**Kick-off: three-pole AC magnetic contactor, 40 A**

Panel builders want a contactor for three-phase motors up to 18.5 kW. It goes in upright control panels, in air up to 40 °C, and we plan 200,000 a year. It is a middle-priced product: cost counts, but not ahead of reliable switching.

**Electrical**
- 440 V, 40 A in duty AC-3, to IEC 60947-4-1, with up to 200 starts an hour.
- Control supply 230 V, 50 or 60 Hz. It must close at 85 to 110% of that, and draw at most 350 VA closing and 30 VA held.
- One normally open and one normally closed signal contact, 10 A. The closed one opens at least 1 mm of travel before the other closes.
- 6 kV impulse withstand.
- Fit for further use after a 5 kA fault behind an 80 A fuse.

**Fitting**
- 35 mm hat rail to IEC 60715, with lips 1 or 1.5 mm thick, released with under 30 N.
- Or three M6 panel screws: two 40 mm apart, and one centred 100 to 110 mm above them, all driven with a 6 mm screwdriver.
- At most 85 mm wide, 140 mm high and 125 mm deep; at most 1.3 kg.
- Bare power wires of 6 to 25 mm², tightened to 5 N·m with a 1.6 x 8 mm blade and holding against a 135 N pull. Control wires of 1 to 4 mm².

**Safety and service**
- IP20 from the front.
- A 50 N finger push on the closed front must not work the contacts.
- Fitters inspect the contacts and change the coil on site with screwdrivers.
- Leave a way to couple an add-on contact block later.

We have a toolroom, assembly lines, a press shop, moulding and coil winding. Regular suppliers cover castings, machined parts, rubber, powder metal, springs, fasteners, plating, laser cutting, labels and wire.

The designer's answer:

The motor current is the easy part of this brief. The hard part is a magnet that closes three poles at 85% voltage, holds them without chatter, and still fits within 85 x 140 x 125 mm and 1.3 kg. I start with the contacts, because they set the work that the magnet must do.

**Two short breaks, not one long one**

I want 8 mm of open gap in each pole. A single break on a flexible lead needs all 8 mm as travel, plus 2 mm of overtravel for wear, so a 10 mm stroke. A bridge that breaks in two places needs 4 + 2 = 6 mm. At a given current, magnet pull falls roughly with the square of the gap, so the 10 mm stroke would start with about (6/10)² = 36% of the pull. The bridge also has no lead to fatigue at 200 starts an hour. I take the bridge.

Each bridge has its own spring: 0.75 mm stainless wire, 5.75 mm mean diameter, four active coils. With G = 70 GPa the rate is 70,000 x 0.75⁴ / (8 x 5.75³ x 4) = 3.6 N/mm. It is compressed 2.5 mm when the tips touch and 4.5 mm when closed, which gives 9.1 N and 16.4 N. Two return springs add 9 N at rest and 14.5 N closed. With the signal contacts included, the magnet faces about 42 N at touch and 66 N closed.

The fixed strips are copper, 8.2 x 2.5 mm, so 40 A is 2 A/mm². Beside the 3.2 mm screw hole it is 40 / (5 x 2.5) = 3.2 A/mm². The tips are silver tin oxide, 7 x 7 x 1.5 mm, chosen to resist welding under frequent starts.

**Where the magnet goes**

The winding comes out 44 mm wide. Beside three poles at 20 mm pitch that makes 104 mm, over the 85 allowed. Below the poles, a 64 mm core and an 89 mm housing make 153 mm, over 140. So the magnet sits behind the poles and pulls them straight back. The width left over takes a 15 mm column for the signal contacts, and the whole is 75 mm wide.

The magnet is a pair of E stacks, 64 mm long and 24 mm thick, in 0.5 mm electrical steel. With 1,800 turns on an 18 x 24 mm limb, the flux density is 230 / (4.44 x 50 x 1,800 x 432e-6) = 1.33 T. The outer pole faces seat, while 0.15 mm stays open at the centre limb so that residual magnetism lets go. Copper shading rings in the outer poles keep some pull alive as the flux passes zero. A DC magnet would be quieter, but needs a rectifier and a way to cut its holding current; the AC coil cuts its own as the gap closes. The core rides 1.2 mm each way on two rubber buffers, which take the closing blow.

A stack half as thick again would give more pull. It would also add about 0.18 kg of steel and take the product from 1.13 to 1.31 kg, so I stay at 24 mm.

**Keeping each arc in its own pole**

One moulded carrier holds the armature, three main bridges and two signal bridges. It slides in the pole housing. Each pole has a 16 mm chamber with 4 mm walls between chambers, and a folded steel plate beside each break to draw off and cool the arc. A moving carrier leaves holes between poles, so it brings its own shutters: barriers run in grooves of the phase walls, and shields run in sleeves behind the chambers. Liners on the front cap lap the walls at the seam. Gas leaves over the strips through a 2.5 mm vent under each guard leg, then by the wire entries.

The carrier and bobbin are glass-filled PBT, which takes up little water, so their fits hold. The base, housing and cap are glass-filled PA6. All of these are flame-retardant grades.

**Terminals that take bare wire**

A lift clamp surrounds the end of each strip. Its M6 screw bears on the strip and draws the clamp up, squeezing the wire against the strip's back. The wire entry is 9 mm wide and 7.5 mm high, enough for 25 mm² stranded wire. The squeeze closes within the clamp, so the housing doesn't carry it. The screw's end is pinched once it is in the clamp, so it can't come out and lift the guard. The guard's throats are 8.4 mm: a blade 8 mm wide passes, a 12 mm finger doesn't.

The control terminals use bought M3.5 screws with captive washers, under shrouds with 6.4 mm driver holes.

**Holding on, and opening up**

A joggled steel plate takes the panel screws. On a rail nothing earths it, and though the base insulates it, a fault could make it live to the touch. So an ear at its upper left, stamped with the earth symbol, has an M5 screw with a spring washer, for the ring lug of an earth wire up to 16 mm². The thread runs through the 2 mm sheet and a drawn collar of 1.5 mm. The model leaves the symbol out. The base carries a fixed hook for the rail's upper lip, and a sprung catch takes the lower one. The phase fins stop 3.2 mm short of the panel screws' axes, so a 6 mm screwdriver stands square at 110 mm spacing.

The front cover has four sloped hooks and pulls off. Two screws then free the cap, which also traps the guards. Two long screws free the upper half from the coil. Under the cover, two tenons, a guide flange and notched carrier prongs wait for an add-on block.

**Making and assembling it**

At 200,000 a year the plastic pieces justify injection moulds, and the strips, bridges, clamps and terminals justify progressive dies. Moulding asks for even walls, draft, and openings that slides can reach. Laminations are stamped, riveted, then reamed and ground. Tips are pressed and sintered. The special M6 screws are cold headed. Rivets, pins, tapping screws, control screws and the earth screw are bought.

Tips are brazed or welded on before any plastic is near. The base receives its catch, spring and plate, then the earth screw, the core and the wound bobbin. The carrier is loaded with bridges and springs, pinned to the armature, and put in the housing. Clamps, strips, arc plates, signal contacts, guards and cap follow. The return springs go on the bobbin, the upper half is screwed down, and the cover and label finish it.

**Check against the brief**

- Size: met, 75 x 127 x 112.5 mm. On a 15 mm rail the front stands 112.5 - 3.7 + 15 = 123.8 mm from the panel, still under 125 mm. Mass: met, 1.13 kg.
- 440 V, 40 A, 200 starts an hour, 40 °C air: to be tested. I estimate the magnet at 78 K over the air, and 95 K at 110% voltage. That makes 135 °C in 40 °C air, so the coil's wire has enamel of class 155, and the test must show that the bobbin bears it too, or its plastic must change.
- Closing at 85%: to be tested, and weak at 60 Hz. At 50 Hz I estimate 58 to 67 N at touch against 42 N. At 60 Hz it is only 45 to 51 N. With 1,900 turns of thinner wire it would be (1,800 / 1,900)² = 0.90 times that, or 40 to 46 N, and the armature's speed would have to carry it through. Even 45 N is thin for an estimate, so the test must include 60 Hz with the coil hot. If the armature stalls, the magnet must be resized, as 1,700 turns would already draw 312 x (1,800 / 1,700)² = 350 VA on closing.
- Coil draw: held, 0.111 A x 230 V = 26 VA; closing, about 312 VA. Both are estimates inside the limits, to be tested. At 1.33 T the iron is nearer saturation than at the 1.26 T of 1,900 turns, so the held draw may rise somewhat further.
- Signal contacts: order met. The closed one opens at 1.5 mm and the other closes at 4 mm. The bridges run at 4 A/mm² at 10 A; heating is to be tested.
- Impulse: to be tested.
- 5 kA fault: at risk, to be tested. The tips lift at an estimated 4.5 kA peak and the fuse may pass 4.4 to 4.9 kA, so they may weld lightly. Stiffer springs would cost the magnet its low-voltage margin. IEC 60947-4-1 allows light welds in a contactor fit for further use if the tips part easily, which the test must show. If they stick, the contactor needs stiffer contact springs and a stronger magnet, or the buyer must allow a fuse that passes less.
- Rail: the slot is 1.6 mm, so both lip thicknesses fit. The recess is 35.3 mm, which is also the widest rail that IEC 60715 allows, so it must be widened by its own moulding tolerance. The spring needs 14.6 N at full release, so under 30 N is met before friction, which is to be tested.
- Panel screws: met at 110 mm, missed at 100 mm, where they fit but the screwdriver stands askew. Standing square there would take 5 mm off the phase fins and move a coil terminal. The model has neither change, and I ask the buyer whether 110 mm alone will do.
- Power wires: size and blade met by geometry. The 135 N pull puts an average of 135 / (2.9 x 4.7) = 10 MPa on the plastic round the strip's screw, and more near the surface; pull and 5 N·m are to be tested.
- Control wires: the mouths are 9.2 x 3.2 mm and a stranded 4 mm² conductor is about 2.7 mm across, so the size is met.
- IP20: met by the hole sizes, with the finger test still to do.
- Finger push: to be tested. A 10 mm wide strip of window bends 0.15 mm under 50 N, and the pusher stands 0.6 mm behind it, but the cover round the window sags too. If the pusher is touched, the first contact works only after another 1.5 mm.
- Service: met with screwdrivers, but all the wires except the earth must come out before the coil can.
- Add-on block: the coupling is there; the block is still to be designed.
- Cost: not shown; pieces, tools and assembly have yet to be priced.

I accept some other compromises. Only about 7.5 N holds the carrier open, good for roughly 3 g of shock, and it returns against the housing with no buffer. On a rail only the earth wire earths the steel plate, so the fitter must connect it on every rail, and before the upper left power wire, which runs across the front of its screw. That hazard I don't accept yet: the plate needs a contact to the rail, which the model lacks, or the buyer must agree to rely on the wire. The seal peg in the cover locks nothing.

The moulds wait for the buyer's answers on the panel screws and the earthing, and for the closing, heating and fault tests, which may change the magnet or the bobbin's plastic.

design.py (build123d, millimetres) builds the pieces and their assembly, and ends with product, the parts list, where each made piece names the folder of its shop programs. Its other words: bodies: what moves as one, the first standing still; joins: how the copies of a body hold; joints: a tree, each at 0 in the pose drawn; after: joints that move first; stops: copies that meet at the end of a range; couples: gears, screws, belts and cables; followers: pushed along until they touch; springs: their two ends; order: each copy with the way it comes from, and how far; show: about six seconds of the product at work; stands: false if it is held, hung or bolted down; mounted: what a wall, door or bench holds; along: threaded on before the wire is fixed; pushed: stays until it is moved on; in_place: wound, tied or threaded where it sits; yearly: how many are made in a year; spec: the ratings, loads, sizes and flows of such a product; aside: pushed off its place meanwhile; tools: tool points with their payload; harnesses: wires and cables with their ends, holds and runs, cut to length. Part 1 of 2:

FILE: design.py
"""Three-pole AC contactor, 40 A, with a 230 V coil and 1 NO + 1 NC auxiliary contacts.

The pieces are drawn lying on their backs: x to the right from the middle pole, y up from the rail's
centre line, z forward from the panel. UPRIGHT stands them up.
"""
from math import sqrt

from build123d import *


DRAFT, WALL, THIN, PLAY, SLIP = 0.5, 2, 1.5, 0.3, 0.2
HEIGHT, LEFT, RIGHT = 127, -30, 45
MID = (LEFT + RIGHT) / 2
POLES, PHASE_WALLS, AUX_X = (-20, 0, 20), (-10, 10), 36.5
SEAM, HOUSING_Z, CAP_Z, GUARD_Z, FRONT = 44, 93, 101, 108.5, 112.5
STROKE, GAP, NC_WIPE = 6, 4, 1.5
DRIVER = 6.4  # the way of a 6 mm screwdriver (No. 2, ISO 8764) to the panel and control screws

# Mounting plate, for M6 panel screws at 40 x 110; its slots also take 100, with the screwdriver askew
SHEET, JOGGLE, PLATE_BEND, PLATE_CORNER = 2, 7.5, 1.5, 4
BASE_Z = JOGGLE + SHEET
JOG_TOP, JOG_LOW, FOOT_END, FOOT_MIDDLE = 54, -38, -63, -54
TOP = FOOT_END + HEIGHT
BAR_X, EAR_X, EAR_TOP, EAR_HOLE, RELIEF_Y = (-11.5, 43.5), -15.5, 62, (-22.5, 55), 49
EARTH_D, EARTH_PITCH, EARTH_L, EARTH_HEAD, EARTH_WASHER, EARTH_COLLAR = 5, 0.8, 8, (9.5, 3.7), (9.2, 1.2), 1.5  # the earth screw in the ear
PANEL_HOLE, PANEL_PITCH, PANEL_Y, TOP_SLOT, LOW_SLOT = 6.5, 40, 55, (49, 55.5), -49
TONGUE_W, TONGUE_END, LANCE_X, LANCE_Y = 15, 43, (-2.5, 24), (42, 57.5)
SIDE_NOTCH, PILOT_D, PILOT_AT = (5, 32), 4, (-23, 21)
FOOT_WINDOW = (34, (-24.5, 21.5))
PLATE_SCREWS, PLATE_SCREW_L = [(MID + dx, y) for dx in (-22.5, 22.5) for y in (-27, 27)], 13

# Rail foot for the hat rails 35 x 7.5 and 35 x 15, with lips 1 and 1.5 thick, IEC 60715
RAIL_W, RAIL_FLOOR, LIP_SLOT, LIP_REACH, HOOK_BACK, LOW_SHOULDER = 35.3, 3.7, 1.6, 1.8, 0.1, 1.5
FOOT_W, HOOK_W, HOOK_T, RUNNER = 33, 26, 3.3, 3
CATCH_END, CATCH_W, CATCH_EYE, CATCH_SLOT, CATCH_TRAVEL = -60, 12, (7, 3), 3.6, 3.5
CATCH_TIP, CATCH_NOSE, WEDGE = -15.5, 1.9, (1, 0.9)

# Base
BASE_Y, STEP_Y, STEP_Z, FLOOR = (-35, 45.5), -44, 35, (13, 15)
FLUTES, FLUTE_DEPTH = ((17.5, 28), (-27, -17.5)), 6.5
SIDE_DENTS = (((10, 12), (14, 30.5)), ((-14.5, -12.5), (22, 30.5)), ((33, 44), (41, SEAM)), ((STEP_Y, -33), (41, SEAM)))
DENT_DEPTH, SIDE_LUG, NUB_Y = 1.1, 18, (1, 8)
HEAD_X, HEAD_Y, HEAD_Z = (-12, 43), (42, 53.5), (32, 46.5)
DECK_BACK, RIB_X, RIB_ROUND = 20, (-12, 0), 3
CRESTS = (((-8, -1), 54.5, 15), ((11.5, 40.5), 56, 17), ((20, 40.5), 56, 13))  # across, top, back
TIE_X, TIE_Y, TIE_BOSS, BOSS_D, BOSS_END = 18, 49, 6.8, 8, 19  # the two screws that tie housing to base

# Magnet; the outer poles seat and AIR_GAP stays at the centre limb, so that it lets go
STACK, CORE_W, CENTRE_LIMB, OUTER_LIMB, YOKE = 24, 64, 18, 11, 9
CORE_FLOAT = 1.2  # how far the core can ride on its buffers, each way
CORE_Z, POLE_FACE, ARMATURE_H, AIR_GAP = FLOOR[1] + CORE_FLOAT, 39.5, 18, 0.15
ARMATURE_Z = POLE_FACE + STROKE + ARMATURE_H
RIVET_D, RIVET_HEAD, RIVET_PITCH, PIN_D, CORE_PIN, ARMATURE_PIN = 3, (5.2, 1.8), 9, 4, 35, 30
RIVETS = [(side * (CORE_W - OUTER_LIMB) / 2, YOKE / 2 + z) for side in (-1, 1) for z in (0, RIVET_PITCH)]  # in the outer limbs, so that the yoke keeps its section
PIN_FIT = PIN_D - 0.02  # reamed; the pressed pin holds the sheets of the centre limb
RING, RING_W, RING_SINK, RING_GROOVE = 1.5, 8.5, 2, (0.25, 0.75)
BUFFER = (6, 11, 13)
FLANGE, FLANGE_Z, FLANGE_END, COIL_BUILD = (46, 41.2), CORE_Z + YOKE + CORE_FLOAT, -43, 8
TUBE, BORE_TAPER = (STACK + 4, CENTRE_LIMB + 4), 1.5
COIL_Z = (FLANGE_Z + THIN, SEAM)
LEAD_X, LEAD_Y, LEAD_GROOVE, TAPE_AT = [MID + side * (TUBE[0] / 2 + COIL_BUILD) for side in (-1, 1)], 8, 1.4, (19, 29)
RETURN_X, SPIGOT_D, SPIGOT_H = (MID - 19.5, MID + 19.5), 6.4, 2.4

# Main poles
SHELF, SHELF_T, WELL, WIRE_W = 77.5, 2, 67, 9
STRIP_W, STRIP_T, STRIP_Y, STRIP_SCREW, STRIP_HEAD = 8.2, 2.5, (7.5, 44.3), 23.5, (10.6, 2)
TIP_W, TIP_T, TIP_Y = 7, 1.5, 11.5
BRIDGE = dict(length=31, width=10, waist=8, t=2.5, peg=(4.4, 1))
BRIDGE_Z = SHELF + STRIP_T + 2 * TIP_T + GAP
ARC_T, ARC_W, ARC_Y, ARC_TOP, ARC_FOOT = 1, 15.4, (7, 19), 88, (8.5, 4.5)
CAGE_W, CAGE_L, CAGE_T, CAGE_BEND, CAGE_ROOF, CAGE_FLAPS, CAGE_LAP = 15.2, 11, 3, 1.5, 81.7, (4.1, 5.6), 1.55
CAGE_TONGUE, CAGE_NOTCH, APRON_W, APRON_Y, APRON_L = (4.5, 6.6), (2, 5), 5.6, 7, 4.5
CAGE_CORNER = (STRIP_W - CAGE_W) / 2 + CAGE_T + CAGE_BEND  # how far the strip's edges stand over the floor's bends
CAGE_TRAVEL = SHELF - WELL - CAGE_T - CAGE_BEND + sqrt(CAGE_BEND ** 2 - CAGE_CORNER ** 2)
TERMINAL_Y, SCREW_D, SCREW_L, SCREW_HEAD, SCREW_SLOT = 36.5, 6, 17, (10, 4), (1.6, 2)
SCREW_END = (7.8, 4.1, 1.45)
SCREW_TOP = SHELF + STRIP_T + SCREW_L + SCREW_HEAD[1]
SLOT_ANGLES = (10, 30, 55, 95, 45, 40)

# Auxiliary contacts and control terminals, M3.5
NO_Y, NO_Z, COIL_X, COIL_Y = 31.5, 89, (-2.5, 35), 49
NC_Y, NC_Z, COIL_TERMINAL_Z = 40.2, 60.5, 37
LUG_T, LUG_W, LUG_Y, LUG_NOSE, LUG_ARM, LUG_COLLAR, LUG_END, COIL_TAIL = 2, 13, (-4.5, 2.5), (8, 4.2), 6.5, 1.5, 6, 11
AUX_TIP_D, AUX_TIP_T, AUX_TIP_Y = 3.5, 0.8, 8.7
AUX_BRIDGE = dict(length=23, width=6, waist=4.2, t=0.6, peg=(3, 0.35))
NO_BRIDGE_Z, NC_BRIDGE_Z = NO_Z + 2 * AUX_TIP_T + GAP, NC_Z - LUG_T - 2 * AUX_TIP_T
CONTROL_D, CONTROL_PITCH, CONTROL_L, CONTROL_HEAD, CONTROL_NECK = 3.5, 0.6, 8, (7, 2.6), (2.7, 1.1)
WASHER, WASHER_T, WASHER_RIB = (8.8, 7.4), 1.3, 0.3
SHROUD_W, SHROUD_Y, SHROUD_H = 11, (-5, 5.4), 12
SHROUD_WALL, SHROUD_MOUTH, SHROUD_RIB, SHROUD_ROOF, STAKE = 0.8, (9.2, 3.2), 2, 3.2, (1.2, 1.7)
TIP_ROOM = CONTROL_L - WASHER_T + 0.5
CONTROL_OPEN = SHROUD_H - SHROUD_ROOF - WASHER_T - CONTROL_HEAD[1] + 0.5  # the roof stops the screw while it is still in its thread

# Springs: wire, outside, active coils, free and fitted length
RETURN_SPRING, MAIN_SPRING = (0.6, 8, 7, 27, 17.2), (0.75, 6.5, 4, 10.5, 8)
AUX_SPRING, CATCH_SPRING = (0.35, 4, 6, 10.5, 7), (0.5, 3.2, 12, 14, 12)

# Carrier
CARRIER_T, CARRIER_W, TOWER_W, CHEEK, SHIELD, BARRIER = 9, 53.4, 9.4, 2.8, (15, 36), (1.2, 15)
BEAM, STOP, PIN_SEAT = ARMATURE_Z + SLIP, SHELF - SHELF_T, PIN_D + 0.15
CARRIER_TOP, BARRIER_TOP, NECK_Z = CAP_Z - THIN - PLAY, CAP_Z + STROKE - PLAY, STOP - STROKE - 0.5
TOWER_Z = (NC_BRIDGE_Z - AUX_BRIDGE["t"] - AUX_SPRING[4] - THIN, NO_BRIDGE_Z + AUX_BRIDGE["t"] + AUX_SPRING[4] + THIN)
WINDOW_X, PRONG_W, PRONG_PITCH, PUSHER_Z = 5.5, 6, 10, 110.5

# Pole housing
BODY_Y, PARTING, CAP_Y = 44.5, 53, 26.3
FIN_Y, FIN_T, FIN_ROOT, FIN_ROOT_Z, FIN_X = PANEL_Y - DRIVER / 2, 2.6, 4.4, 70, (*PHASE_WALLS, 28.2)
SIDE_T, SIDE_Y, SIDE_CHAMFER = 2.3, 51.5, 2
SIDE_SLOTS = (((13, 18.5), 48), ((-18.5, -13), 48), ((-2.3, 2.3), 53), ((-2.3, 0.5), 57))
HOOD_X, HOOD_Y, HOOD_Z, HOOD_ROUND, GUSSET_Z = (11, 25), 58, (49, 58), 3, 61
AUX_Y, AUX_Z = 36.5, 100
CHAMBER_W, CHANNEL_W, SHAFT_Y, AUX_ROOM, AUX_FLOOR, PARTITION = 16, 11, 13, 12, NC_Z - TIP_ROOM, 28.5
PHASE_T, LINER, SLEEVE_Z, SILL_Y = POLES[2] - CHAMBER_W, 1.2, STOP - STROKE - THIN, 45.4
HOLD_X, HOLD_Y = -8, 20  # ribs that hold the bobbin down with the partition
CAP_SCREWS, CAP_SCREW_L, SMALL_BOSS = ((PHASE_WALLS[0], 23.3), (PHASE_WALLS[1], -23.3)), 16, 6
LABEL, LABEL_Y, LABEL_Z = (25.5, 67, 0.15), 1.5, 79.5

# Terminal guards, cover, window
COVER_Y, COVER_STEP, COVER_SLANT, COVER_EDGE, COVER_ROUND = 31, 32, 2.5, 110.2, 2
GUARD_X, GUARD_Y, TOOL_HOLE, SKIRT_W = (-27.7, 29.7), (COVER_Y + SLIP, 46.5), 9.2, 14
GUARD_LEG, GUARD_TAB, VENT = (CAP_Y + 0.1, CAP_Y + 2.5), 1.3, 2.5
THROAT = 8.4  # passes a 1.6 x 8 blade, ISO 2380, and stops a test finger 3 mm short of the screw
BARB_L, COVER_BARB, CLIP_BARB, RIB_T, LATCH_W, LATCH_Z, PRY = 2, 1, 0.65, 1.2, 5, 99.2, (8, 1.3)
HOOK_ROOT = GUARD_Z + 0.5
NOSE_W, NOSE_Z, NOSE_CHAMFER, SCALLOP = (5.5, 5.5, 2.6), 102.5, 3, (25, 0.9)
PANE_W, PANE_Y, PANE_T, COLLAR_Z = 23, (-16, 4), 1.2, 104.5
PANE_Z, CLIP_Y, CLIP_Z = FRONT - SLIP - PANE_T, (-14.8, 3.3), COLLAR_Z - SLIP
SIGHT_Y, TAG_Y, TAG_W, TAG_T = (-4.3, 3.5), (-14.5, -7.5), 17.5, 1
PEG_AT, PEG_D, PEG_L, PEG_SLOT, PEG_COLLAR = (-4, -26), 6, 3.7, (1.5, 3.5), (6.7, 0.9)
TENON_W, TENON_Y, TENON_H, TENON_PITCH = 4, (8, 18), 6, 18  # an add-on block slides over two tenons and a guide flange
GUIDE_W, GUIDE_Y, GUIDE_H = (10, 16), (-17, -9), 3.2

CUT = Mode.SUBTRACT
PLANES = {"x": Plane.YZ, "y": Plane.ZX, "z": Plane.XY}
UPRIGHT = Pos(0, 0, -FOOT_END) * Rot(90, 0, 0)
BOTH_ENDS = (Rot(0, 0, 0), Rot(0, 0, 180))
POLE_ENDS = [Pos(x, 0) * end for end in BOTH_ENDS for x in POLES]
AUX_ENDS = [Pos(AUX_X, 0) * end for end in BOTH_ENDS]


def span(width, middle=0):
    return middle - width / 2, middle + width / 2


def inset(ends, by):
    return ends[0] + by, ends[1] - by


def drafted(sketch, ends, along, mode, angle):
    """Extrudes a sketch from ends[0] to ends[1]; it narrows by the draft angle on the way."""
    plane, depth = PLANES[along].offset(ends[0]), ends[1] - ends[0]
    solid = Solid.extrude(plane * sketch.face(), plane.z_dir * depth)
    sides = [f for f in solid.faces() if abs(f.normal_at().dot(plane.z_dir)) < 0.5]
    add(solid.draft(sides, plane, angle if depth > 0 else -angle) if angle else solid, mode=mode)


def pad(x, y, z, mode=Mode.ADD, along="z", r=0, angle=DRAFT):
    """A rectangular pad or pocket between three pairs of limits."""
    u, v, ends = {"x": (y, z, x), "y": (z, x, y), "z": (x, y, z)}[along]
    with BuildSketch(mode=Mode.PRIVATE) as outline:
        with Locations((sum(u) / 2, sum(v) / 2)):
            Rectangle(abs(u[1] - u[0]), abs(v[1] - v[0]))
        if r:
            fillet(outline.vertices(), r)
    drafted(outline.sketch, ends, along, mode, angle)


def boss(d, ends, mode=Mode.ADD, along="z", angle=DRAFT):
    """A round boss or hole at the present locations."""
    with BuildSketch(mode=Mode.PRIVATE) as outline:
        Circle(d / 2)
    drafted(outline.sketch, ends, along, mode, angle)


def prism(points, ends, mode=Mode.ADD, along="z", angle=0):
    """A polygon, in (y, z), (z, x) or (x, y), extruded along x, y or z."""
    drafted(Face(Wire.make_polygon(points)), ends, along, mode, angle)


def folded(points, t, r, ends, along):
    """Sheet of thickness t along a centre line, with bends of inner radius r."""
    with BuildSketch(mode=Mode.PRIVATE) as section:
        with BuildLine():
            FilletPolyline(*points, radius=r + t / 2)
        trace(line_width=t)
    drafted(section.sketch, ends, along, Mode.ADD, 0)


def plate_outline(grow=0):
    """The plate seen from the front; grow moves its two feet out, as they lie in the blank."""
    top, low, middle, slots = TOP + grow, FOOT_END - grow, FOOT_MIDDLE - grow, span(PANEL_PITCH, MID)
    lance = LANCE_Y[1] + grow
    with BuildSketch(mode=Mode.PRIVATE) as outline:
        Polygon((LEFT, low), (slots[0], low), (slots[0], middle), (slots[1], middle), (slots[1], low), (RIGHT, low), (RIGHT, LANCE_Y[0]),
                (BAR_X[1], RELIEF_Y), (BAR_X[1], top), (BAR_X[0], top), (BAR_X[0], RELIEF_Y), (EAR_X, RELIEF_Y), (EAR_X, EAR_TOP), (LEFT, EAR_TOP), align=None)
        with Locations(*[(x, low) for x in slots]):
            SlotCenterToCenter(2 * (LOW_SLOT - FOOT_END), PANEL_HOLE, rotation=90, mode=CUT)
        rows = outline.vertices().group_by(Axis.Y)
        fillet([*rows[-1], *rows[0].sort_by(Axis.X)[::3]], PLATE_CORNER)
        fillet([v for v in outline.vertices() if round(v.Y, 3) in (EAR_TOP, RELIEF_Y, round(middle, 3)) and v.X < BAR_X[1] - 1], PLATE_BEND)
        fillet(outline.vertices().group_by(Axis.Y)[0].sort_by(Axis.X)[1:3], PLATE_BEND)
        with Locations((LEFT, 0), (RIGHT, 0)):
            RectangleRounded(2 * SIDE_NOTCH[0], SIDE_NOTCH[1], 1, mode=CUT)
        # A tongue with the upper slot hangs from the top bar, between the joggle's two legs
        Polygon((LANCE_X[0], LANCE_Y[0]), (LANCE_X[1], LANCE_Y[0]), (LANCE_X[1], lance), (LANCE_X[0], lance), align=None, mode=CUT)
        with Locations((MID, grow + (TONGUE_END + LANCE_Y[1] + 1) / 2)):
            RectangleRounded(TONGUE_W, LANCE_Y[1] + 1 - TONGUE_END, 1)
        with Locations((MID, grow + sum(TOP_SLOT) / 2)):
            SlotCenterToCenter(TOP_SLOT[1] - TOP_SLOT[0], PANEL_HOLE, rotation=90, mode=CUT)
        with Locations((MID, sum(FOOT_WINDOW[1]) / 2)):
            RectangleRounded(FOOT_WINDOW[0], FOOT_WINDOW[1][1] - FOOT_WINDOW[1][0], 1, mode=CUT)
        for d, places in ((EARTH_D, [EAR_HOLE]), (PILOT_D, [PILOT_AT, *PLATE_SCREWS])):
            with Locations(*places):
                Circle(d / 2, mode=CUT)
    return outline.sketch


def make_mounting_plate():
    web, foot, ear = JOGGLE + SHEET / 2, SHEET / 2, (LEFT, EAR_X + 1)
    with BuildPart() as plate:
        folded([(FOOT_END, foot), (JOG_LOW, foot), (JOG_LOW, web), (JOG_TOP, web), (JOG_TOP, foot), (TOP, foot)], SHEET, PLATE_BEND, (LEFT, RIGHT), "x")
        # The ear stays in the web's plane, the tongue in the top bar's
        for x, y, z in ((ear, RELIEF_Y, JOGGLE), (LANCE_X, LANCE_Y[0], 0)):
            pad(x, (y, TOP), (0, BASE_Z), CUT, angle=0)
            pad(x, (y, TOP), (z, z + SHEET), angle=0)
        with Locations(EAR_HOLE):
            boss(EARTH_D + SHEET, (BASE_Z, JOGGLE - EARTH_COLLAR), angle=0)  # a drawn collar for the earth screw's thread
        extrude(plate_outline(), BASE_Z, mode=Mode.INTERSECT)
    return plate.part


def hook_window(mode):
    pad(span(HOOK_W + 2 * SLIP, MID), (RAIL_W / 2 - LIP_REACH - 1, RAIL_W / 2 + 0.1), (RAIL_FLOOR - LIP_SLOT - PLAY, FLOOR[1]), mode, angle=-DRAFT)


def deck_hollow(ends):
    """The deck is sunk between the coil terminals, which lets the screwdriver by to the upper panel screw."""
    (left, right), depth = inset(COIL_X, LUG_W / 2 + 0.5), HEAD_Y[1] - FIN_Y
    prism([(left - 1, HEAD_Y[1] + 1), (left + depth, FIN_Y), (right - depth, FIN_Y), (right + 1, HEAD_Y[1] + 1)], ends, CUT, angle=-DRAFT)


def make_base():
    width, waist, bay = (LEFT, RIGHT), inset((LEFT, RIGHT), FLUTE_DEPTH + WALL), inset(BASE_Y, WALL)
    bays = [(FLUTES[0][1] + WALL, bay[1]), (FLUTES[1][1] + WALL, FLUTES[0][0] - WALL), (bay[0], FLUTES[1][0] - WALL)]
    deck, rail = (BASE_Y[1] - 1, HEAD_Y[1]), RAIL_W / 2
    with BuildPart() as base:
        pad(width, BASE_Y, (SEAM, BASE_Z))
        pad(width, (STEP_Y, 0), (SEAM, STEP_Z))
        # Deck behind the coil terminals
        pad(HEAD_X, deck, (HEAD_Z[0], DECK_BACK))
        deck_hollow((HEAD_Z[0], DECK_BACK))
        pad(RIB_X, (deck[0] - RIB_ROUND, deck[1]), (HEAD_Z[0], BASE_Z), r=RIB_ROUND)
        for across, top, back in CRESTS:
            pad(across, (deck[0], top), (HEAD_Z[0], back), r=1)
        for x in width:
            for flute in FLUTES:
                pad(span(2 * FLUTE_DEPTH, x), flute, (BASE_Z, SEAM), CUT, r=1)
        for ends in ((SEAM, FLOOR[1]), (BASE_Z, FLOOR[0])):
            pad(waist, bay, ends, CUT)
            for y in bays:
                pad(inset(width, WALL), y, ends, CUT)
        pad(inset(width, WALL), (STEP_Y + WALL, bay[0] + 1), (SEAM, STEP_Z + WALL), CUT)
        pad(inset(HEAD_X, -SLIP), HEAD_Y, (HEAD_Z[0], SEAM), CUT, angle=-DRAFT)
        for across, top, back in ((RIB_X, deck[1] - 1, BASE_Z), ((HEAD_X[0], MID - WALL), deck[1] - 1, DECK_BACK), (inset(HEAD_X, 1), FIN_Y - 0.5, DECK_BACK), *CRESTS[1:]):
            pad(inset(across, WALL), (BASE_Y[1], min(top - 1, deck[1] - SLIP)), (HEAD_Z[0], back + WALL), CUT, r=1)
        # Side face
        for y, z in SIDE_DENTS:
            pad((LEFT, LEFT + DENT_DEPTH), y, z, CUT, angle=0)
        for side in (1, -1):
            pad((LEFT, LEFT + SIDE_NOTCH[0]), (side * SIDE_LUG / 2, side * (FLUTES[0][0] + 1)), (BASE_Z, FLOOR[0] - 0.5), CUT, angle=0)
        pad((LEFT + PLAY, LEFT + WALL), NUB_Y, (BASE_Z, JOGGLE - 0.5), angle=0)
        # Screw bosses and buffer pockets
        with Locations(*PLATE_SCREWS):
            boss(BOSS_D, (FLOOR[0], BASE_Z))
            boss(BOSS_D, (FLOOR[1], JOGGLE + PLATE_SCREW_L + 1 + THIN))
            boss(2.8, (BASE_Z, JOGGLE + PLATE_SCREW_L + 1), CUT)
        pad(span(3, TIE_X), (-TIE_Y, STEP_Y + 1), (SEAM, STEP_Z))
        with Locations((TIE_X, -TIE_Y)):
            boss(BOSS_D, (SEAM, BOSS_END - WALL))
            boss(3.9, (SEAM, HEAD_Z[0]), CUT)
            boss(2.8, (HEAD_Z[0], BOSS_END), CUT)
        pad(span(TIE_BOSS, TIE_X), deck, (CRESTS[1][2] + WALL, HEAD_Z[0]))
        with Locations((TIE_X, TIE_Y)):
            boss(2.8, (HEAD_Z[0], BOSS_END), CUT)
        with Locations(*[Pos(MID, 0) * end for end in BOTH_ENDS]):
            seat = STACK / 2 + BUFFER[0] + SLIP
            pad((STACK / 2 + 1, seat + WALL), span(BUFFER[1] + 2 * WALL), (FLOOR[1], FLANGE_Z - WALL))
            pad((0, seat), span(BUFFER[1] + SLIP), (FLOOR[1], FLANGE_Z), CUT, angle=-DRAFT)
        # Rail foot: runners that guide the catch, a low shoulder that tilts over the rail, and the fixed hook under a window
        hook, lip, tip = span(HOOK_W, MID), RAIL_FLOOR - LIP_SLOT, rail - LIP_REACH
        for x in inset(hook, -SLIP - RUNNER / 2):
            pad(span(RUNNER, x), (-rail - HOOK_T, rail + 1), (FLOOR[0], RAIL_FLOOR))
            pad(span(RUNNER, x), (BASE_Y[0] + 1, 0), (FLOOR[0], BASE_Z))
            pad(span(RUNNER - SLIP, x), (-rail - HOOK_T + SLIP, -rail), (RAIL_FLOOR, RAIL_FLOOR - LOW_SHOULDER))
        pad(span(FOOT_W, MID), (rail, rail + HOOK_T), (HOOK_BACK, FLOOR[0]), angle=-DRAFT)
        pad(inset(hook, -SLIP), (BASE_Y[0] - 1, bay[0] + 1), (FLOOR[0], 0), CUT, angle=-DRAFT)
        pad(span(CATCH_SLOT - 2 * SLIP, MID), (BASE_Y[0] + PLAY, bay[0]), (FLOOR[0], BASE_Z))
        hook_window(CUT)
        prism([(rail + 1, lip), (tip + 0.5, lip), (tip, lip - PLAY), (tip, HOOK_BACK), (rail + 1, HOOK_BACK)], hook, along="x")
    return base.part


def catch_throat(mode):
    """Room for the rail's lip: a flat that holds it, then a wedge that presses either thickness against the runners."""
    lip, root = RAIL_FLOOR - LIP_SLOT, CATCH_TIP - CATCH_NOSE
    prism([(0, lip), (root + WEDGE[0], lip), (root, lip + WEDGE[1]), (root - SLIP, FLOOR[0]), (0, FLOOR[0])], span(2 * HOOK_W), mode, "x")


def make_rail_catch():
    lip, back = RAIL_FLOOR - LIP_SLOT, FOOT_WINDOW[1][0] + CATCH_TRAVEL
    slide = (FLOOR[0] - PLAY / 2, BASE_Z + PLAY / 2)
    with BuildPart() as catch:
        pad(span(CATCH_W), (CATCH_END, BASE_Y[0]), slide, r=1)
        pad(span(HOOK_W), (JOG_LOW, back + 1), slide)
        pad(span(HOOK_W), (back, CATCH_TIP + 0.1), (slide[0], HOOK_BACK))
        catch_throat(CUT)
        prism([(CATCH_TIP + SLIP, lip), (CATCH_TIP + SLIP, HOOK_BACK), (CATCH_TIP - CATCH_NOSE, HOOK_BACK)], span(HOOK_W), CUT, "x")  # lead-in
        pad(span(CATCH_SLOT), (BASE_Y[0] + PLAY, back), slide, CUT, angle=-DRAFT)
        pad(span(CATCH_EYE[0]), span(CATCH_EYE[1], CATCH_END + 4), slide, CUT, angle=-DRAFT)
    return catch.part


def e_stack(height, pin_hole, air_gap=0, rings=False):
    """A stack of E laminations, its back on z = 0"""
    limb = CORE_W / 2 - OUTER_LIMB
    with BuildPart() as core:
        pad(span(STACK), span(CORE_W), (0, height), angle=0)
        chamfer(core.edges().filter_by(Axis.X).group_by(Axis.Z)[0], 1)
        pad(span(STACK), span(CENTRE_LIMB), (height - air_gap, height + 1), CUT, angle=0)
        with Locations(*BOTH_ENDS):
            pad(span(STACK), (CENTRE_LIMB / 2, limb), (YOKE, height), CUT, angle=0)
            for y, side in ((CORE_W / 2 - RING_W, 1), (CORE_W / 2, -1)) if rings else ():
                pad(span(STACK), (y, y + side * RING), (height - RING_SINK, height), CUT, angle=0)
                pad(span(STACK), (y, y + side * (RING + RING_GROOVE[0])), (height - RING_SINK, height - RING_SINK + RING_GROOVE[1]), CUT, angle=0)
        for d, places in ((RIVET_D + 0.1, RIVETS), (pin_hole, [(0, YOKE / 2)])):
            with Locations(*[(0, y, z) for y, z in places]):
                boss(d, span(STACK), CUT, "x", 0)
    return core.part


def make_fixed_core():
    return e_stack(POLE_FACE - CORE_Z, PIN_FIT, AIR_GAP, rings=True)


def make_armature():
    return e_stack(ARMATURE_H, PIN_FIT)


def ring_outline():
    with BuildSketch(mode=Mode.PRIVATE) as outline:
        RectangleRounded(STACK + 2 * (RING + SLIP), RING_W, 1)
        Rectangle(STACK + 2 * SLIP, RING_W - 2 * RING + 0.04, mode=CUT)
    return outline.sketch


def make_shading_ring():
    """Staked flat, so that its long sides spread into the grooves of the pole"""
    with BuildPart() as ring:
        extrude(ring_outline(), RING)
        with Locations(*BOTH_ENDS):
            pad(span(STACK), (RING_W / 2 - RING - RING_GROOVE[0], RING_W / 2 - 1), (0, RING_GROOVE[1]), angle=0)
    return ring.part


def make_buffer():
    """Drawn free; base and bobbin squeeze it by 12 %"""
    with BuildPart() as buffer:
        pad(*map(span, BUFFER), along="x", r=1, angle=0)
        boss(PIN_D, span(BUFFER[0]), CUT, "x", 0)
    return buffer.part


def lug_seat(wall, reach):
    """Room for a control terminal about its screw: side grooves for its plate and the shroud's ribs, and a slot for its arm in the wall."""
    pad(span(LUG_W + SLIP), (LUG_Y[0], reach), (-LUG_T, SHROUD_RIB + SLIP), along="y", angle=-DRAFT)
    pad(span(LUG_ARM + SLIP), wall, (-LUG_T, 0.15), along="y", angle=0)


def staked(moulding, terminals):
    """Heat stakes shut the grooves behind each terminal and its shroud"""
    with BuildPart() as piece:
        add(moulding)
        with Locations(*[place * Pos(x, 0) for place in terminals for x in span(LUG_W - PLAY)]):
            pad(span(STAKE[0]), (LUG_Y[1], LUG_Y[1] + STAKE[1]), (-LUG_T - PLAY, SHROUD_RIB + 0.5), angle=0)
    return piece.part


def coil_terminal_rooms():
    inner = SHROUD_Y[0] - PLAY / 2
    with BuildPart() as rooms:
        with Locations(*[(x, COIL_Y, COIL_TERMINAL_Z) for x in COIL_X]):
            pad(span(SHROUD_W + PLAY), (inner, SHROUD_W), (-LUG_T - LUG_COLLAR, SHROUD_H), along="y", angle=-DRAFT)
            lug_seat((HEAD_Y[0] - COIL_Y - SLIP, inner), SHROUD_W)
    return rooms.part


def start_groove(mode):
    """Takes the winding's start past its layers"""
    pad((MID - TUBE[0] / 2, 2 * LEFT), span(LEAD_GROOVE, LEAD_Y), span(2 * LEAD_GROOVE - PLAY, SEAM), mode, "x", angle=-DRAFT / 2)


def make_bobbin():
    flange, limb = span(FLANGE[0], MID), (FLANGE[1] / 2, CORE_W / 2 + 1)
    rooms = coil_terminal_rooms()
    with BuildPart() as bobbin:
        pad(flange, (FLANGE_END, HEAD_Y[0]), (HEAD_Z[1], SEAM), r=1)
        pad(flange, span(FLANGE[1]), (COIL_Z[0], FLANGE_Z), r=COIL_BUILD)
        pad((LEFT + WALL + 0.5, flange[0] + 1), span(FLANGE[1] - 2), (HEAD_Z[1], SEAM))  # screens the winding from the side slots
        for x in (LEFT, RIGHT):
            pad((MID, x), span(FLANGE[1] + 2), COIL_Z, CUT, "x", angle=-DRAFT)
        with BuildSketch(Plane.XY.offset(FLANGE_Z)) as tube:
            with Locations((MID, 0)):
                Polygon(*[(sx * x, sx * y) for sx in (1, -1) for x, y in ((TUBE[0] / 2, SLIP - TUBE[1] / 2), (TUBE[0] / 2, TUBE[1] / 2 - SLIP), (0, TUBE[1] / 2))], align=None)
            fillet([v for v in tube.vertices() if abs(v.X - MID) > 1], 1)
        extrude(amount=HEAD_Z[1] - FLANGE_Z)
        start_groove(CUT)
        # The bore locates the core at the rear, and widens to a lead-in for the armature
        pad(span(STACK + 2 * SLIP, MID), span(CENTRE_LIMB + 2 * SLIP), (FLANGE_Z, HEAD_Z[1]), CUT, angle=-BORE_TAPER)
        pad(span(STACK + 1, MID), span(CENTRE_LIMB + 1), (HEAD_Z[1] - THIN, HEAD_Z[1]), CUT, angle=-30)
        with Locations(*[Pos(MID, 0) * end for end in BOTH_ENDS]):
            pad(span(STACK + 2 * RIVET_HEAD[1] + 2), limb, (HEAD_Z[1], SEAM - 1), CUT, angle=-DRAFT)
        with Locations(*[(x, 0) for x in RETURN_X]):
            boss(SPIGOT_D, (HEAD_Z[1], HEAD_Z[1] + SPIGOT_H))
            boss(SPIGOT_D - 2 * THIN, (HEAD_Z[1] + SPIGOT_H, HEAD_Z[1]), CUT)
        # Terminal head
        pad(HEAD_X, HEAD_Y, HEAD_Z[::-1])
        pad((HEAD_X[0] + 1, flange[1] - 1), span(WALL, HEAD_Y[0]), (HEAD_Z[1], SEAM))
        reach = SHROUD_W / 2 + 2.5
        pad(inset(COIL_X, reach), (HEAD_Y[0] + WALL, FIN_Y - THIN), (HEAD_Z[0], SEAM), CUT)
        with Locations((TIE_X, TIE_Y)):
            boss(TIE_BOSS, (SEAM, HEAD_Z[0]))
            boss(3.7, HEAD_Z[::-1], CUT, angle=-DRAFT / 2)
        deck_hollow(HEAD_Z[::-1])
        add(rooms, mode=CUT)
        with Locations(*[(x, COIL_Y) for x in COIL_X]):
            boss(CONTROL_D + 0.5, (HEAD_Z[0], COIL_TERMINAL_Z), CUT)
    return bobbin.part


def make_winding():
    """The turns and their wrap of tape as one block"""
    with BuildPart() as winding:
        with BuildSketch(Plane.XY.offset(COIL_Z[0])):
            RectangleRounded(TUBE[0] + 2 * COIL_BUILD, TUBE[1] + 2 * COIL_BUILD, COIL_BUILD + 1)
            RectangleRounded(*TUBE, 1, mode=CUT)
        extrude(amount=COIL_Z[1] - COIL_Z[0])
    return winding.part


def bridge_window(bridge, spring, wipe=0):
    """A carrier window above the bridge's seat: narrow where it guides the waist, wide where the bridge goes in, with a pip for the spring."""
    half, roof, guide = (0, CARRIER_T / 2), wipe + bridge["t"] + spring[4], bridge["t"] + STROKE - GAP + 0.5
    with BuildPart() as window:
        pad(span(bridge["waist"] + PLAY), half, (0, guide + 1), along="y", angle=-DRAFT)
        pad(span(bridge["width"] + PLAY), half, (guide, roof), along="y", angle=-DRAFT)
        boss(bridge["peg"][0], (roof + 1, roof - 1), CUT, angle=5)
    return window.part


def make_carrier():
    half, core = (0, CARRIER_T / 2), (CARRIER_T / 2, WALL / 2)
    tower, ribs = span(TOWER_W, AUX_X), (0.5 - CARRIER_W / 2, *PHASE_WALLS, CARRIER_W / 2 - 0.5)
    windows = [Pos(x, 0, BRIDGE_Z) * bridge_window(BRIDGE, MAIN_SPRING) for x in POLES]
    windows += [Pos(AUX_X, 0, NO_BRIDGE_Z) * bridge_window(AUX_BRIDGE, AUX_SPRING),
                Pos(AUX_X, 0, NC_BRIDGE_Z + NC_WIPE) * Rot(0, 180, 0) * bridge_window(AUX_BRIDGE, AUX_SPRING, NC_WIPE)]
    with BuildPart() as carrier:
        pad(span(CARRIER_W), half, (BEAM, CARRIER_TOP), along="y")
        pad((MID, AUX_X), half, (BEAM, NECK_Z - PLAY), along="y")  # passes behind the wall to the auxiliaries
        pad(tower, half, TOWER_Z, along="y")
        for side in (1, -1):
            pad(span(CHEEK, MID + side * (STACK / 2 + SLIP + CHEEK / 2)), half, (ARMATURE_Z - YOKE, BEAM + 1), along="y")
        # Cored to a web and ribs
        for x in zip(ribs, ribs[1:]):
            for z in ((BEAM + WALL, STOP - WALL), (STOP, BRIDGE_Z - WALL)):
                pad(inset(x, 1), core, z, CUT, "y")
        for x in [x + side * 2.1 for x in PHASE_WALLS for side in (1, -1)]:
            pad(span(2.2, x), core, (BRIDGE_Z, CARRIER_TOP - WALL), CUT, "y")
        pad(inset(tower, WALL), core, (NC_BRIDGE_Z + NC_WIPE + WALL, NO_BRIDGE_Z - WALL), CUT, "y")
        # Over the whole stroke, shields shut the chambers' floors and barriers the phase walls; the shields are the front stop
        for x in POLES:
            pad(span(SHIELD[0], x), (0, SHIELD[1] / 2), (STOP - WALL, STOP + 0.04), along="y")
        for x in PHASE_WALLS:
            pad(span(BARRIER[0], x), (0, BARRIER[1] / 2), (STOP - WALL, BARRIER_TOP), along="y")
        # The prongs fill their holes in the cap; an add-on block couples to their notches
        for x in span(PRONG_PITCH, WINDOW_X):
            pad(span(PRONG_W, x), (0, PRONG_W / 2), (CARRIER_TOP - 1, PUSHER_Z), along="y", angle=0)
            pad(span(PRONG_W - 2 * THIN, x), (PRONG_W / 2, WALL / 2), (CAP_Z + STROKE, PUSHER_Z - THIN), CUT, "y", angle=0)
        add(windows, mode=CUT)
        mirror(about=Plane.XZ)
        with Locations(*[(x, 0) for x in RETURN_X]):
            boss(SPIGOT_D, (BEAM + 0.5, BEAM - SPIGOT_H), angle=5)
        with Locations((MID, 0, ARMATURE_Z - YOKE / 2)):
            boss(PIN_SEAT, span(ARMATURE_PIN + 1), CUT, "x", 0)
    return carrier.part


def bridge_outline(length, width, waist, t, peg):
    with BuildSketch(mode=Mode.PRIVATE) as outline:
        RectangleRounded(width, length, width / 5)
        with Locations((width / 2, 0), (-width / 2, 0)):
            RectangleRounded(width - waist, CARRIER_T + 2 * PLAY, PLAY, mode=CUT)
    return outline.sketch


def bridge(sizes):
    """A contact bridge with a half-sheared peg for its spring"""
    (d, h), t = sizes["peg"], sizes["t"]
    with BuildPart() as part:
        extrude(bridge_outline(**sizes), t)
        boss(d, (t, t + h), angle=0)
        boss(d, (0, h), CUT, angle=0)
    return part.part


def make_main_bridge():
    return bridge(BRIDGE)


def make_aux_bridge():
    return bridge(AUX_BRIDGE)


def make_fixed_contact():
    """Its head rests on the housing beyond the cage and bears the screwdriver's push"""
    with BuildPart() as contact:
        pad(span(STRIP_W), STRIP_Y, (0, STRIP_T), r=1, angle=0)
        pad(span(STRIP_HEAD[0]), (STRIP_Y[1] - STRIP_HEAD[1], STRIP_Y[1]), (0, STRIP_T), r=0.5, angle=0)
        with Locations((0, STRIP_SCREW)):
            boss(3.2, (0, STRIP_T), CUT, angle=0)
    return contact.part


def make_main_tip():
    with BuildPart() as tip:
        pad(span(TIP_W), span(TIP_W), (0, TIP_T), r=1, angle=0)
    return tip.part


def make_aux_tip():
    with BuildPart() as tip:
        boss(AUX_TIP_D, (0, AUX_TIP_T), angle=0)
    return tip.part


def make_arc_plate():
    side, back = (ARC_W - ARC_T) / 2, ARC_Y[1] - ARC_T / 2
    with BuildPart() as plate:
        folded([(-side, ARC_Y[0]), (-side, back), (side, back), (side, ARC_Y[0])], ARC_T, ARC_T, (0, ARC_TOP - SHELF), "z")
        pad(span(ARC_W), (ARC_Y[0] + ARC_FOOT[0], ARC_Y[1]), (0, ARC_FOOT[1]), CUT, angle=0)
    return plate.part


def make_cage():
    """A lift clamp, folded with a double roof for the thread"""
    side, floor, roof = (CAGE_W - CAGE_T) / 2, CAGE_T / 2, CAGE_ROOF - WELL + CAGE_T / 2
    lap, apron = roof + CAGE_T + CAGE_LAP, APRON_Y - CAGE_T / 2
    with BuildPart() as cage:
        folded([(roof, CAGE_FLAPS[0]), (roof, -side), (floor, -side), (floor, side), (lap, side), (lap, -CAGE_FLAPS[1])], CAGE_T, CAGE_BEND, span(CAGE_L), "y")
        # The inner roof's tongue locks under the edge of a window in the far wall
        pad((side - CAGE_T / 2, CAGE_W), span(CAGE_TONGUE[0] + PLAY), (roof - CAGE_T / 2 - 0.5, lap - CAGE_T / 2 - CAGE_BEND), CUT, angle=0)
        pad((0, CAGE_TONGUE[1]), span(CAGE_TONGUE[0]), span(CAGE_T, roof), angle=0)
        # An apron shuts the wire entry behind the floor as it rises
        pad(span(CAGE_W), (CAGE_NOTCH[0], CAGE_L), (0, CAGE_NOTCH[1]), CUT, angle=0)
        folded([(0, floor), (apron, floor), (apron, -APRON_L)], CAGE_T, CAGE_BEND, span(APRON_W), "x")
        boss(SCREW_D, (roof - CAGE_T, lap + CAGE_T), CUT, angle=0)
    return cage.part


def screw_blank():
    with BuildPart() as screw:
        boss(SCREW_HEAD[0], (0, SCREW_HEAD[1]), angle=0)
        fillet(screw.edges().sort_by(Axis.Z)[-1], 1)
        boss(SCREW_D, (0, -SCREW_L), angle=0)
        chamfer(screw.edges().sort_by(Axis.Z)[0], 0.6)
        pad(span(SCREW_HEAD[0] + 1), span(SCREW_SLOT[0]), (SCREW_HEAD[1] - SCREW_SLOT[1], SCREW_HEAD[1]), CUT, angle=0)
    return screw.part


def make_terminal_screw():
    """Its end is pinched flat inside the cage: undone, it stops on the cage's roof and cannot lift the guard"""
    end = (-SCREW_L, SCREW_END[2] - SCREW_L)
    with BuildPart() as screw:
        add(screw_blank())
        boss(SCREW_HEAD[0], end, CUT, angle=0)
        pad(span(SCREW_END[0]), span(SCREW_END[1]), end, r=SCREW_END[1] / 2 - 0.1, angle=0)
    return screw.part


def lug(arm):
    """A control terminal about its screw, its face on z = 0"""
    with BuildPart() as part:
        for width, y, r in ((LUG_W, LUG_Y, 0.4), (LUG_NOSE[0], (0, LUG_NOSE[1]), 1), (LUG_ARM, (-arm, 0), 1)):
            pad(span(width), y, (0, -LUG_T), r=r, angle=0)
        boss(CONTROL_D + LUG_T, (0, -LUG_T - LUG_COLLAR), angle=0)
        boss(CONTROL_D, (0, -LUG_T - LUG_COLLAR), CUT, angle=0)
    return part.part


def make_no_contact():
    return lug(NO_Y - LUG_END)


def make_nc_contact():
    return lug(NC_Y - LUG_END)


def make_coil_terminal():
    return lug(COIL_TAIL)


def make_clamp_washer():
    """Comes captive on the neck of its screw and lifts with it; its bevels lead the wire in, and two ribs grip it"""
    end = WASHER[1] / 2
    half = [(end, WASHER_T), (end, WASHER_T - WASHER_RIB), (end - 1, 0), (end - 1.4, 0), (end - 1.7, WASHER_RIB)]
    with BuildPart() as washer:
        prism(half + [(-y, z) for y, z in half[::-1]], span(WASHER[0]), along="x")
        boss(CONTROL_NECK[0] + PLAY, (0, WASHER_T), CUT, angle=0)
    return washer.part


def make_control_screw():
    with BuildPart() as screw:
        add(make_pan_screw(CONTROL_D, CONTROL_L, *CONTROL_HEAD))
        for d, mode in ((CONTROL_D, CUT), (CONTROL_NECK[0], Mode.ADD)):
            boss(d, (0, -CONTROL_NECK[1]), mode, angle=0)
    return screw.part


def shroud_mouth(mode):
    pad(span(SHROUD_MOUTH[0]), (LUG_NOSE[1], 4 * SHROUD_W), (0, SHROUD_MOUTH[1]), mode, "y", angle=-DRAFT)


def make_shroud():
    outer, room = span(SHROUD_W), inset(span(SHROUD_W), SHROUD_WALL)
    inside, back = inset(SHROUD_Y, 1), 0.1 - LUG_T - LUG_COLLAR
    with BuildPart() as shroud:
        pad(outer, SHROUD_Y, (SHROUD_RIB, SHROUD_H))
        pad(outer, SHROUD_Y, (SHROUD_RIB, 0), angle=0)
        pad(span(LUG_W - SLIP), LUG_Y, (SHROUD_RIB, 0))  # ribs that run in the terminal's grooves
        pad(outer, (LUG_Y[1] + SLIP, SHROUD_Y[1]), (0, back))  # an apron round the terminal's live edge
        pad(room, inside, (0, SHROUD_H - SHROUD_ROOF), CUT)
        pad(room, inside, (0, back), CUT, angle=-DRAFT)
        pad(span(SHROUD_MOUTH[0]), (-SHROUD_W, 0), (0, WASHER_T + CONTROL_HEAD[1] + PLAY), CUT)  # passes over the screw
        shroud_mouth(CUT)
        boss(DRIVER, (SHROUD_H, SHROUD_H / 2), CUT, angle=-DRAFT)
    return shroud.part


def aux_rooms():
    """The two tiers of auxiliary terminals at the upper end, open to that end; a floor lies close behind each screw."""
    wall, out = (SHAFT_Y, SHAFT_Y + 3), FIN_Y + 1
    with BuildPart() as rooms:
        with Locations((AUX_X, 0)):
            pad(span(SHROUD_W + 0.1), (wall[1], out), (AUX_FLOOR, CAP_Z + 1), along="y", angle=-DRAFT)
            pad(span(2 * SHROUD_W), (wall[1], AUX_Y - PLAY), (NO_Z - TIP_ROOM - WALL, NO_Z - TIP_ROOM), CUT, "y")
        for y, z in ((NO_Y, NO_Z), (NC_Y, NC_Z)):
            with Locations((AUX_X, y, z)):
                lug_seat((wall[0] - y, wall[1] - y), out - y)
                pad(span(AUX_TIP_D + PLAY), (wall[0] - y, wall[1] - y), inset((-LUG_T, 0), -AUX_TIP_T - SLIP), along="y", angle=0)  # passes the tip
    return rooms.part


def make_housing():
    width, body, side = (LEFT, RIGHT), span(2 * BODY_Y), (LEFT, LEFT + SIDE_T)
    inner, cage = (LEFT + WALL, PARTITION), span(CAGE_L + 0.8, TERMINAL_Y)
    rooms = aux_rooms()
    with BuildPart() as housing:
        pad(width, body, (PARTING, SEAM))
        pad((LEFT, AUX_X - 4), body, (PARTING, HOUSING_Z))
        pad(width, span(2 * AUX_Y), (PARTING, HOUSING_Z))
        pad(width, body, (PARTING, NC_Z + SHROUD_H))
        # Side walls and phase fins
        for s in (1, -1):
            pad(side, (s * (CAP_Y - SLIP), s * SIDE_Y), (PARTING, CAP_Z))
            pad(side, (0, s * SIDE_Y), (PARTING, SEAM + WALL))
            pad((LEFT, LEFT + FIN_ROOT), (0, s * SIDE_Y), (PARTING, FIN_ROOT_Z - WALL))
            prism([(s * BODY_Y, SEAM + WALL), (s * SIDE_Y, SEAM + WALL), (s * SIDE_Y, PARTING)], side, CUT, "x")
            prism([(s * SIDE_Y, CAP_Z - SIDE_CHAMFER - 0.5), (s * SIDE_Y, CAP_Z), (s * (SIDE_Y - SIDE_CHAMFER - 0.5), CAP_Z)], side, CUT, "x")
            pad((AUX_X + 4, RIGHT), (s * (CAP_Y - SLIP), s * AUX_Y), (PARTING, AUX_Z))
            for x in FIN_X:
                pad(span(FIN_T, x), (0, s * FIN_Y), (PARTING, HOUSING_Z))
                pad(span(FIN_ROOT, x), (0, s * FIN_Y), (PARTING, FIN_ROOT_Z))
            for x in PHASE_WALLS:  # these part the lifted cages and the screws under the guard
                pad(span(FIN_T, x), (s * (GUARD_LEG[1] + SLIP), s * (BODY_Y - PLAY)), (HOUSING_Z, LATCH_Z - BARB_L - 0.5))
                pad(span(FIN_T, x), (s * (GUARD_Y[0] + WALL + PLAY), s * (BODY_Y - PLAY)), (HOUSING_Z, GUARD_Z - WALL - PLAY))
        pad((LEFT + 1, FIN_X[2]), span(2 * SILL_Y), (PARTING, WELL + CAGE_T))  # sills of the wire entries
        # Ears for the tie screws; the upper one lies in a hood, which is open for it
        for end in HOOD_Z:
            pad(HOOD_X, (BODY_Y - WALL - HOOD_ROUND, HOOD_Y), (PARTING, end), r=HOOD_ROUND)
        pad(span(BOSS_D - 1, TIE_X), span(BOSS_D - 1, TIE_Y), (PARTING, HOOD_Z[1]), CUT, angle=-DRAFT)
        prism([(BODY_Y, PARTING), (SIDE_Y, PARTING), (BODY_Y + HOOD_ROUND, GUSSET_Z), (BODY_Y, GUSSET_Z)], (HOOD_X[1] - 1, FIN_X[2]), along="x")
        for s, back in ((1, HEAD_Z[1]), (-1, SEAM)):
            pad(span(BOSS_D, TIE_X), (s * (BODY_Y - 1), s * (TIE_Y + BOSS_D / 2)), (PARTING, back), r=1)
            with Locations((TIE_X, s * TIE_Y)):
                boss(3.9, (PARTING, back), CUT, angle=-DRAFT)
        # Magnet room
        pad(inner, inset(body, WALL), (SEAM, WELL - WALL), CUT)
        pad(inner, span(2 * (cage[0] - WALL)), (SEAM, STOP), CUT)
        pad(inset(width, WALL), inset(body, WALL), (SEAM, HEAD_Z[1]), CUT)
        pad((PARTITION + WALL, RIGHT - WALL), inset(body, WALL), (SEAM, AUX_FLOOR - WALL), CUT)
        # Behind each chamber hangs a sleeve for the carrier's shield
        pad((LEFT + 1, PARTITION + 1), span(2 * HOLD_Y + WALL), (STOP, SLEEVE_Z))
        for x in POLES:
            pad(span(CHAMBER_W, x), span(SHIELD[1] + 1), (SEAM, STOP), CUT)
        for y in (HOLD_Y, -HOLD_Y):
            pad((LEFT + 1, HOLD_X), span(WALL, y), (STOP, HEAD_Z[1]))
        pad(inset(HEAD_X, -SLIP), (0, BODY_Y), (SEAM, HEAD_Z[1]), CUT, angle=0)
        pad(span(FLANGE[0] + 2 * SLIP, MID), (FLANGE_END - PLAY, 0), (SEAM, HEAD_Z[1]), CUT, angle=0)
        for x in COIL_X:
            pad(span(SHROUD_W + 2 * PLAY, x), (COIL_Y + SHROUD_Y[0] - PLAY, FIN_Y), (HEAD_Z[1], COIL_TERMINAL_Z + SHROUD_H + SLIP), CUT, angle=0)
        for y, z in SIDE_SLOTS:
            pad((LEFT - 1, inner[0] + 1), y, (SEAM, z), CUT)
        # Arc chambers and terminal wells
        with Locations(*POLE_ENDS):
            pad(span(CHANNEL_W), (0, FIN_Y), (SHELF, HOUSING_Z), CUT, angle=-DRAFT)
            pad(span(WIRE_W), (cage[1] - 1, FIN_Y), (WELL + CAGE_T, SHELF), CUT, angle=-DRAFT)
            for y, floor in ((inset(ARC_Y, -SLIP), SHELF), ((ARC_Y[1] + WALL, GUARD_LEG[1] + 0.1), SHELF), (cage, WELL)):
                pad(span(CHAMBER_W), y, (HOUSING_Z, floor), CUT)
            pad(span(CHANNEL_W - SLIP), (0, BRIDGE["length"] / 2 + 1), (STOP, SHELF), CUT, angle=0)
            apron = inset((TERMINAL_Y + APRON_Y - CAGE_T - CAGE_BEND, TERMINAL_Y + APRON_Y), -PLAY)
            pad(span(APRON_W + 2 * (PLAY + THIN)), (apron[0] - THIN, BODY_Y - 1), (WELL - 1, WELL - APRON_L - PLAY - THIN))
            pad(span(APRON_W + 2 * PLAY), apron, (WELL + CAGE_T, WELL - APRON_L - PLAY), CUT)
        for x in PHASE_WALLS:  # these go on past the seam, between the cap's liners
            pad(span(PHASE_T, x), span(2 * ARC_Y[1]), (HOUSING_Z, CARRIER_TOP))
        with Locations(*[end * Pos(0, STRIP_SCREW) for end in POLE_ENDS]):
            pad(span(SMALL_BOSS), span(SMALL_BOSS + 1), (STOP, WELL))
            boss(2.3, (SHELF, WELL + 1.2), CUT, angle=0)
        with Locations(*CAP_SCREWS):
            boss(SMALL_BOSS + PLAY, (SHELF, HOUSING_Z))
            boss(2.3, (HOUSING_Z, CAP_Z - CAP_SCREW_L - THIN), CUT, angle=0)
        # The carrier's way, with grooves for its barriers
        pad((POLES[2], AUX_X), span(CARRIER_T + 2 * PLAY), (NECK_Z, SEAM), CUT, angle=-DRAFT)
        for end in (CAP_Z, SEAM):
            pad(span(CARRIER_W + 2 * PLAY), span(CARRIER_T + 2 * SLIP), (STOP, end), CUT, angle=-DRAFT)
            for x in PHASE_WALLS:
                pad(span(BARRIER[0] + 0.5, x), span(BARRIER[1] + 2 * PLAY), (STOP, end), CUT, angle=-DRAFT)
            pad(span(TOWER_W + 2 * PLAY, AUX_X), span(2 * SHAFT_Y), (STOP, end), CUT, angle=-DRAFT)
        add([rooms, rooms.mirror(Plane.XZ)], mode=CUT)
    return housing.part


def tenon_grooves():
    with BuildPart() as grooves:
        for side in (1, -1):
            x = WINDOW_X + side * TENON_PITCH / 2
            pad((x, x + side * TENON_W), (TENON_Y[0], CAP_Y + 1), (CAP_Z + 1, CAP_Z + TENON_H - WALL), along="y", angle=-DRAFT)
    return grooves.part


def guide_grooves():
    with BuildPart() as grooves:
        for side in (1, -1):
            x = [WINDOW_X + side * w / 2 for w in (GUIDE_W[0], GUIDE_W[1] + WALL)]
            pad(x, (GUIDE_Y[1] + 0.5, -CAP_Y - 1), (CAP_Z + 0.5, CAP_Z + GUIDE_H - RIB_T), along="y", angle=-DRAFT)
    return grooves.part

def make_cap():
    width, length = inset((LEFT, RIGHT), 0.35), span(2 * CAP_Y)
    tower, ceiling, grooves = span(TOWER_W + 2 * PLAY, AUX_X), CAP_Z - THIN, [tenon_grooves(), guide_grooves()]
    with BuildPart() as cap:
        pad(width, length, (HOUSING_Z, CAP_Z))
        pad(inset(tower, -THIN), span(2 * (SHAFT_Y + THIN)), (CAP_Z, TOWER_Z[1] + PLAY + THIN))
        for x in span(TENON_PITCH, WINDOW_X):
            pad(span(TENON_W, x), TENON_Y, (CAP_Z, CAP_Z + TENON_H))
        pad(span(GUIDE_W[1], WINDOW_X), GUIDE_Y, (CAP_Z, CAP_Z + GUIDE_H))
        add(grooves, mode=CUT)
        # Liners lap the housing's walls, reach down into each chamber and hold its arc plate
        lined = CHAMBER_W - 2 * (LINER + SLIP)
        for x, w in (*[(x, lined) for x in POLES], (AUX_X, AUX_ROOM)):
            pad(span(w, x), inset(length, THIN), (HOUSING_Z, ceiling), CUT)
        with Locations(*POLE_ENDS):
            pad(span(CHAMBER_W), (ARC_Y[1] + THIN, CAP_Y - THIN), (HOUSING_Z, ceiling), CUT)
            for x in span(lined + LINER):
                pad(span(LINER, x), ARC_Y, (HOUSING_Z, ARC_TOP + SLIP))
        for x in PHASE_WALLS:
            pad(span(PHASE_T + 2 * SLIP, x), span(2 * (ARC_Y[1] + PLAY)), (HOUSING_Z, ceiling), CUT)
            pad(span(BARRIER[0] + 2 * PLAY, x), span(BARRIER[1] + 2 * PLAY), (ceiling, CAP_Z), CUT, angle=0)
        pad(span(CARRIER_W + 2 * PLAY), span(CARRIER_T + 2 * PLAY), (HOUSING_Z, ceiling), CUT)
        pad(tower, span(2 * SHAFT_Y), (ceiling, TOWER_Z[1] + PLAY), CUT)
        for x in span(PRONG_PITCH, WINDOW_X):
            pad(span(PRONG_W + 2 * PLAY, x), span(PRONG_W + 2 * PLAY), (ceiling, CAP_Z), CUT, angle=0)
        with Locations(*CAP_SCREWS):
            boss(SMALL_BOSS - SLIP, (ceiling, HOUSING_Z))
            boss(3.1, (CAP_Z, HOUSING_Z), CUT, angle=-DRAFT)
    return cap.part
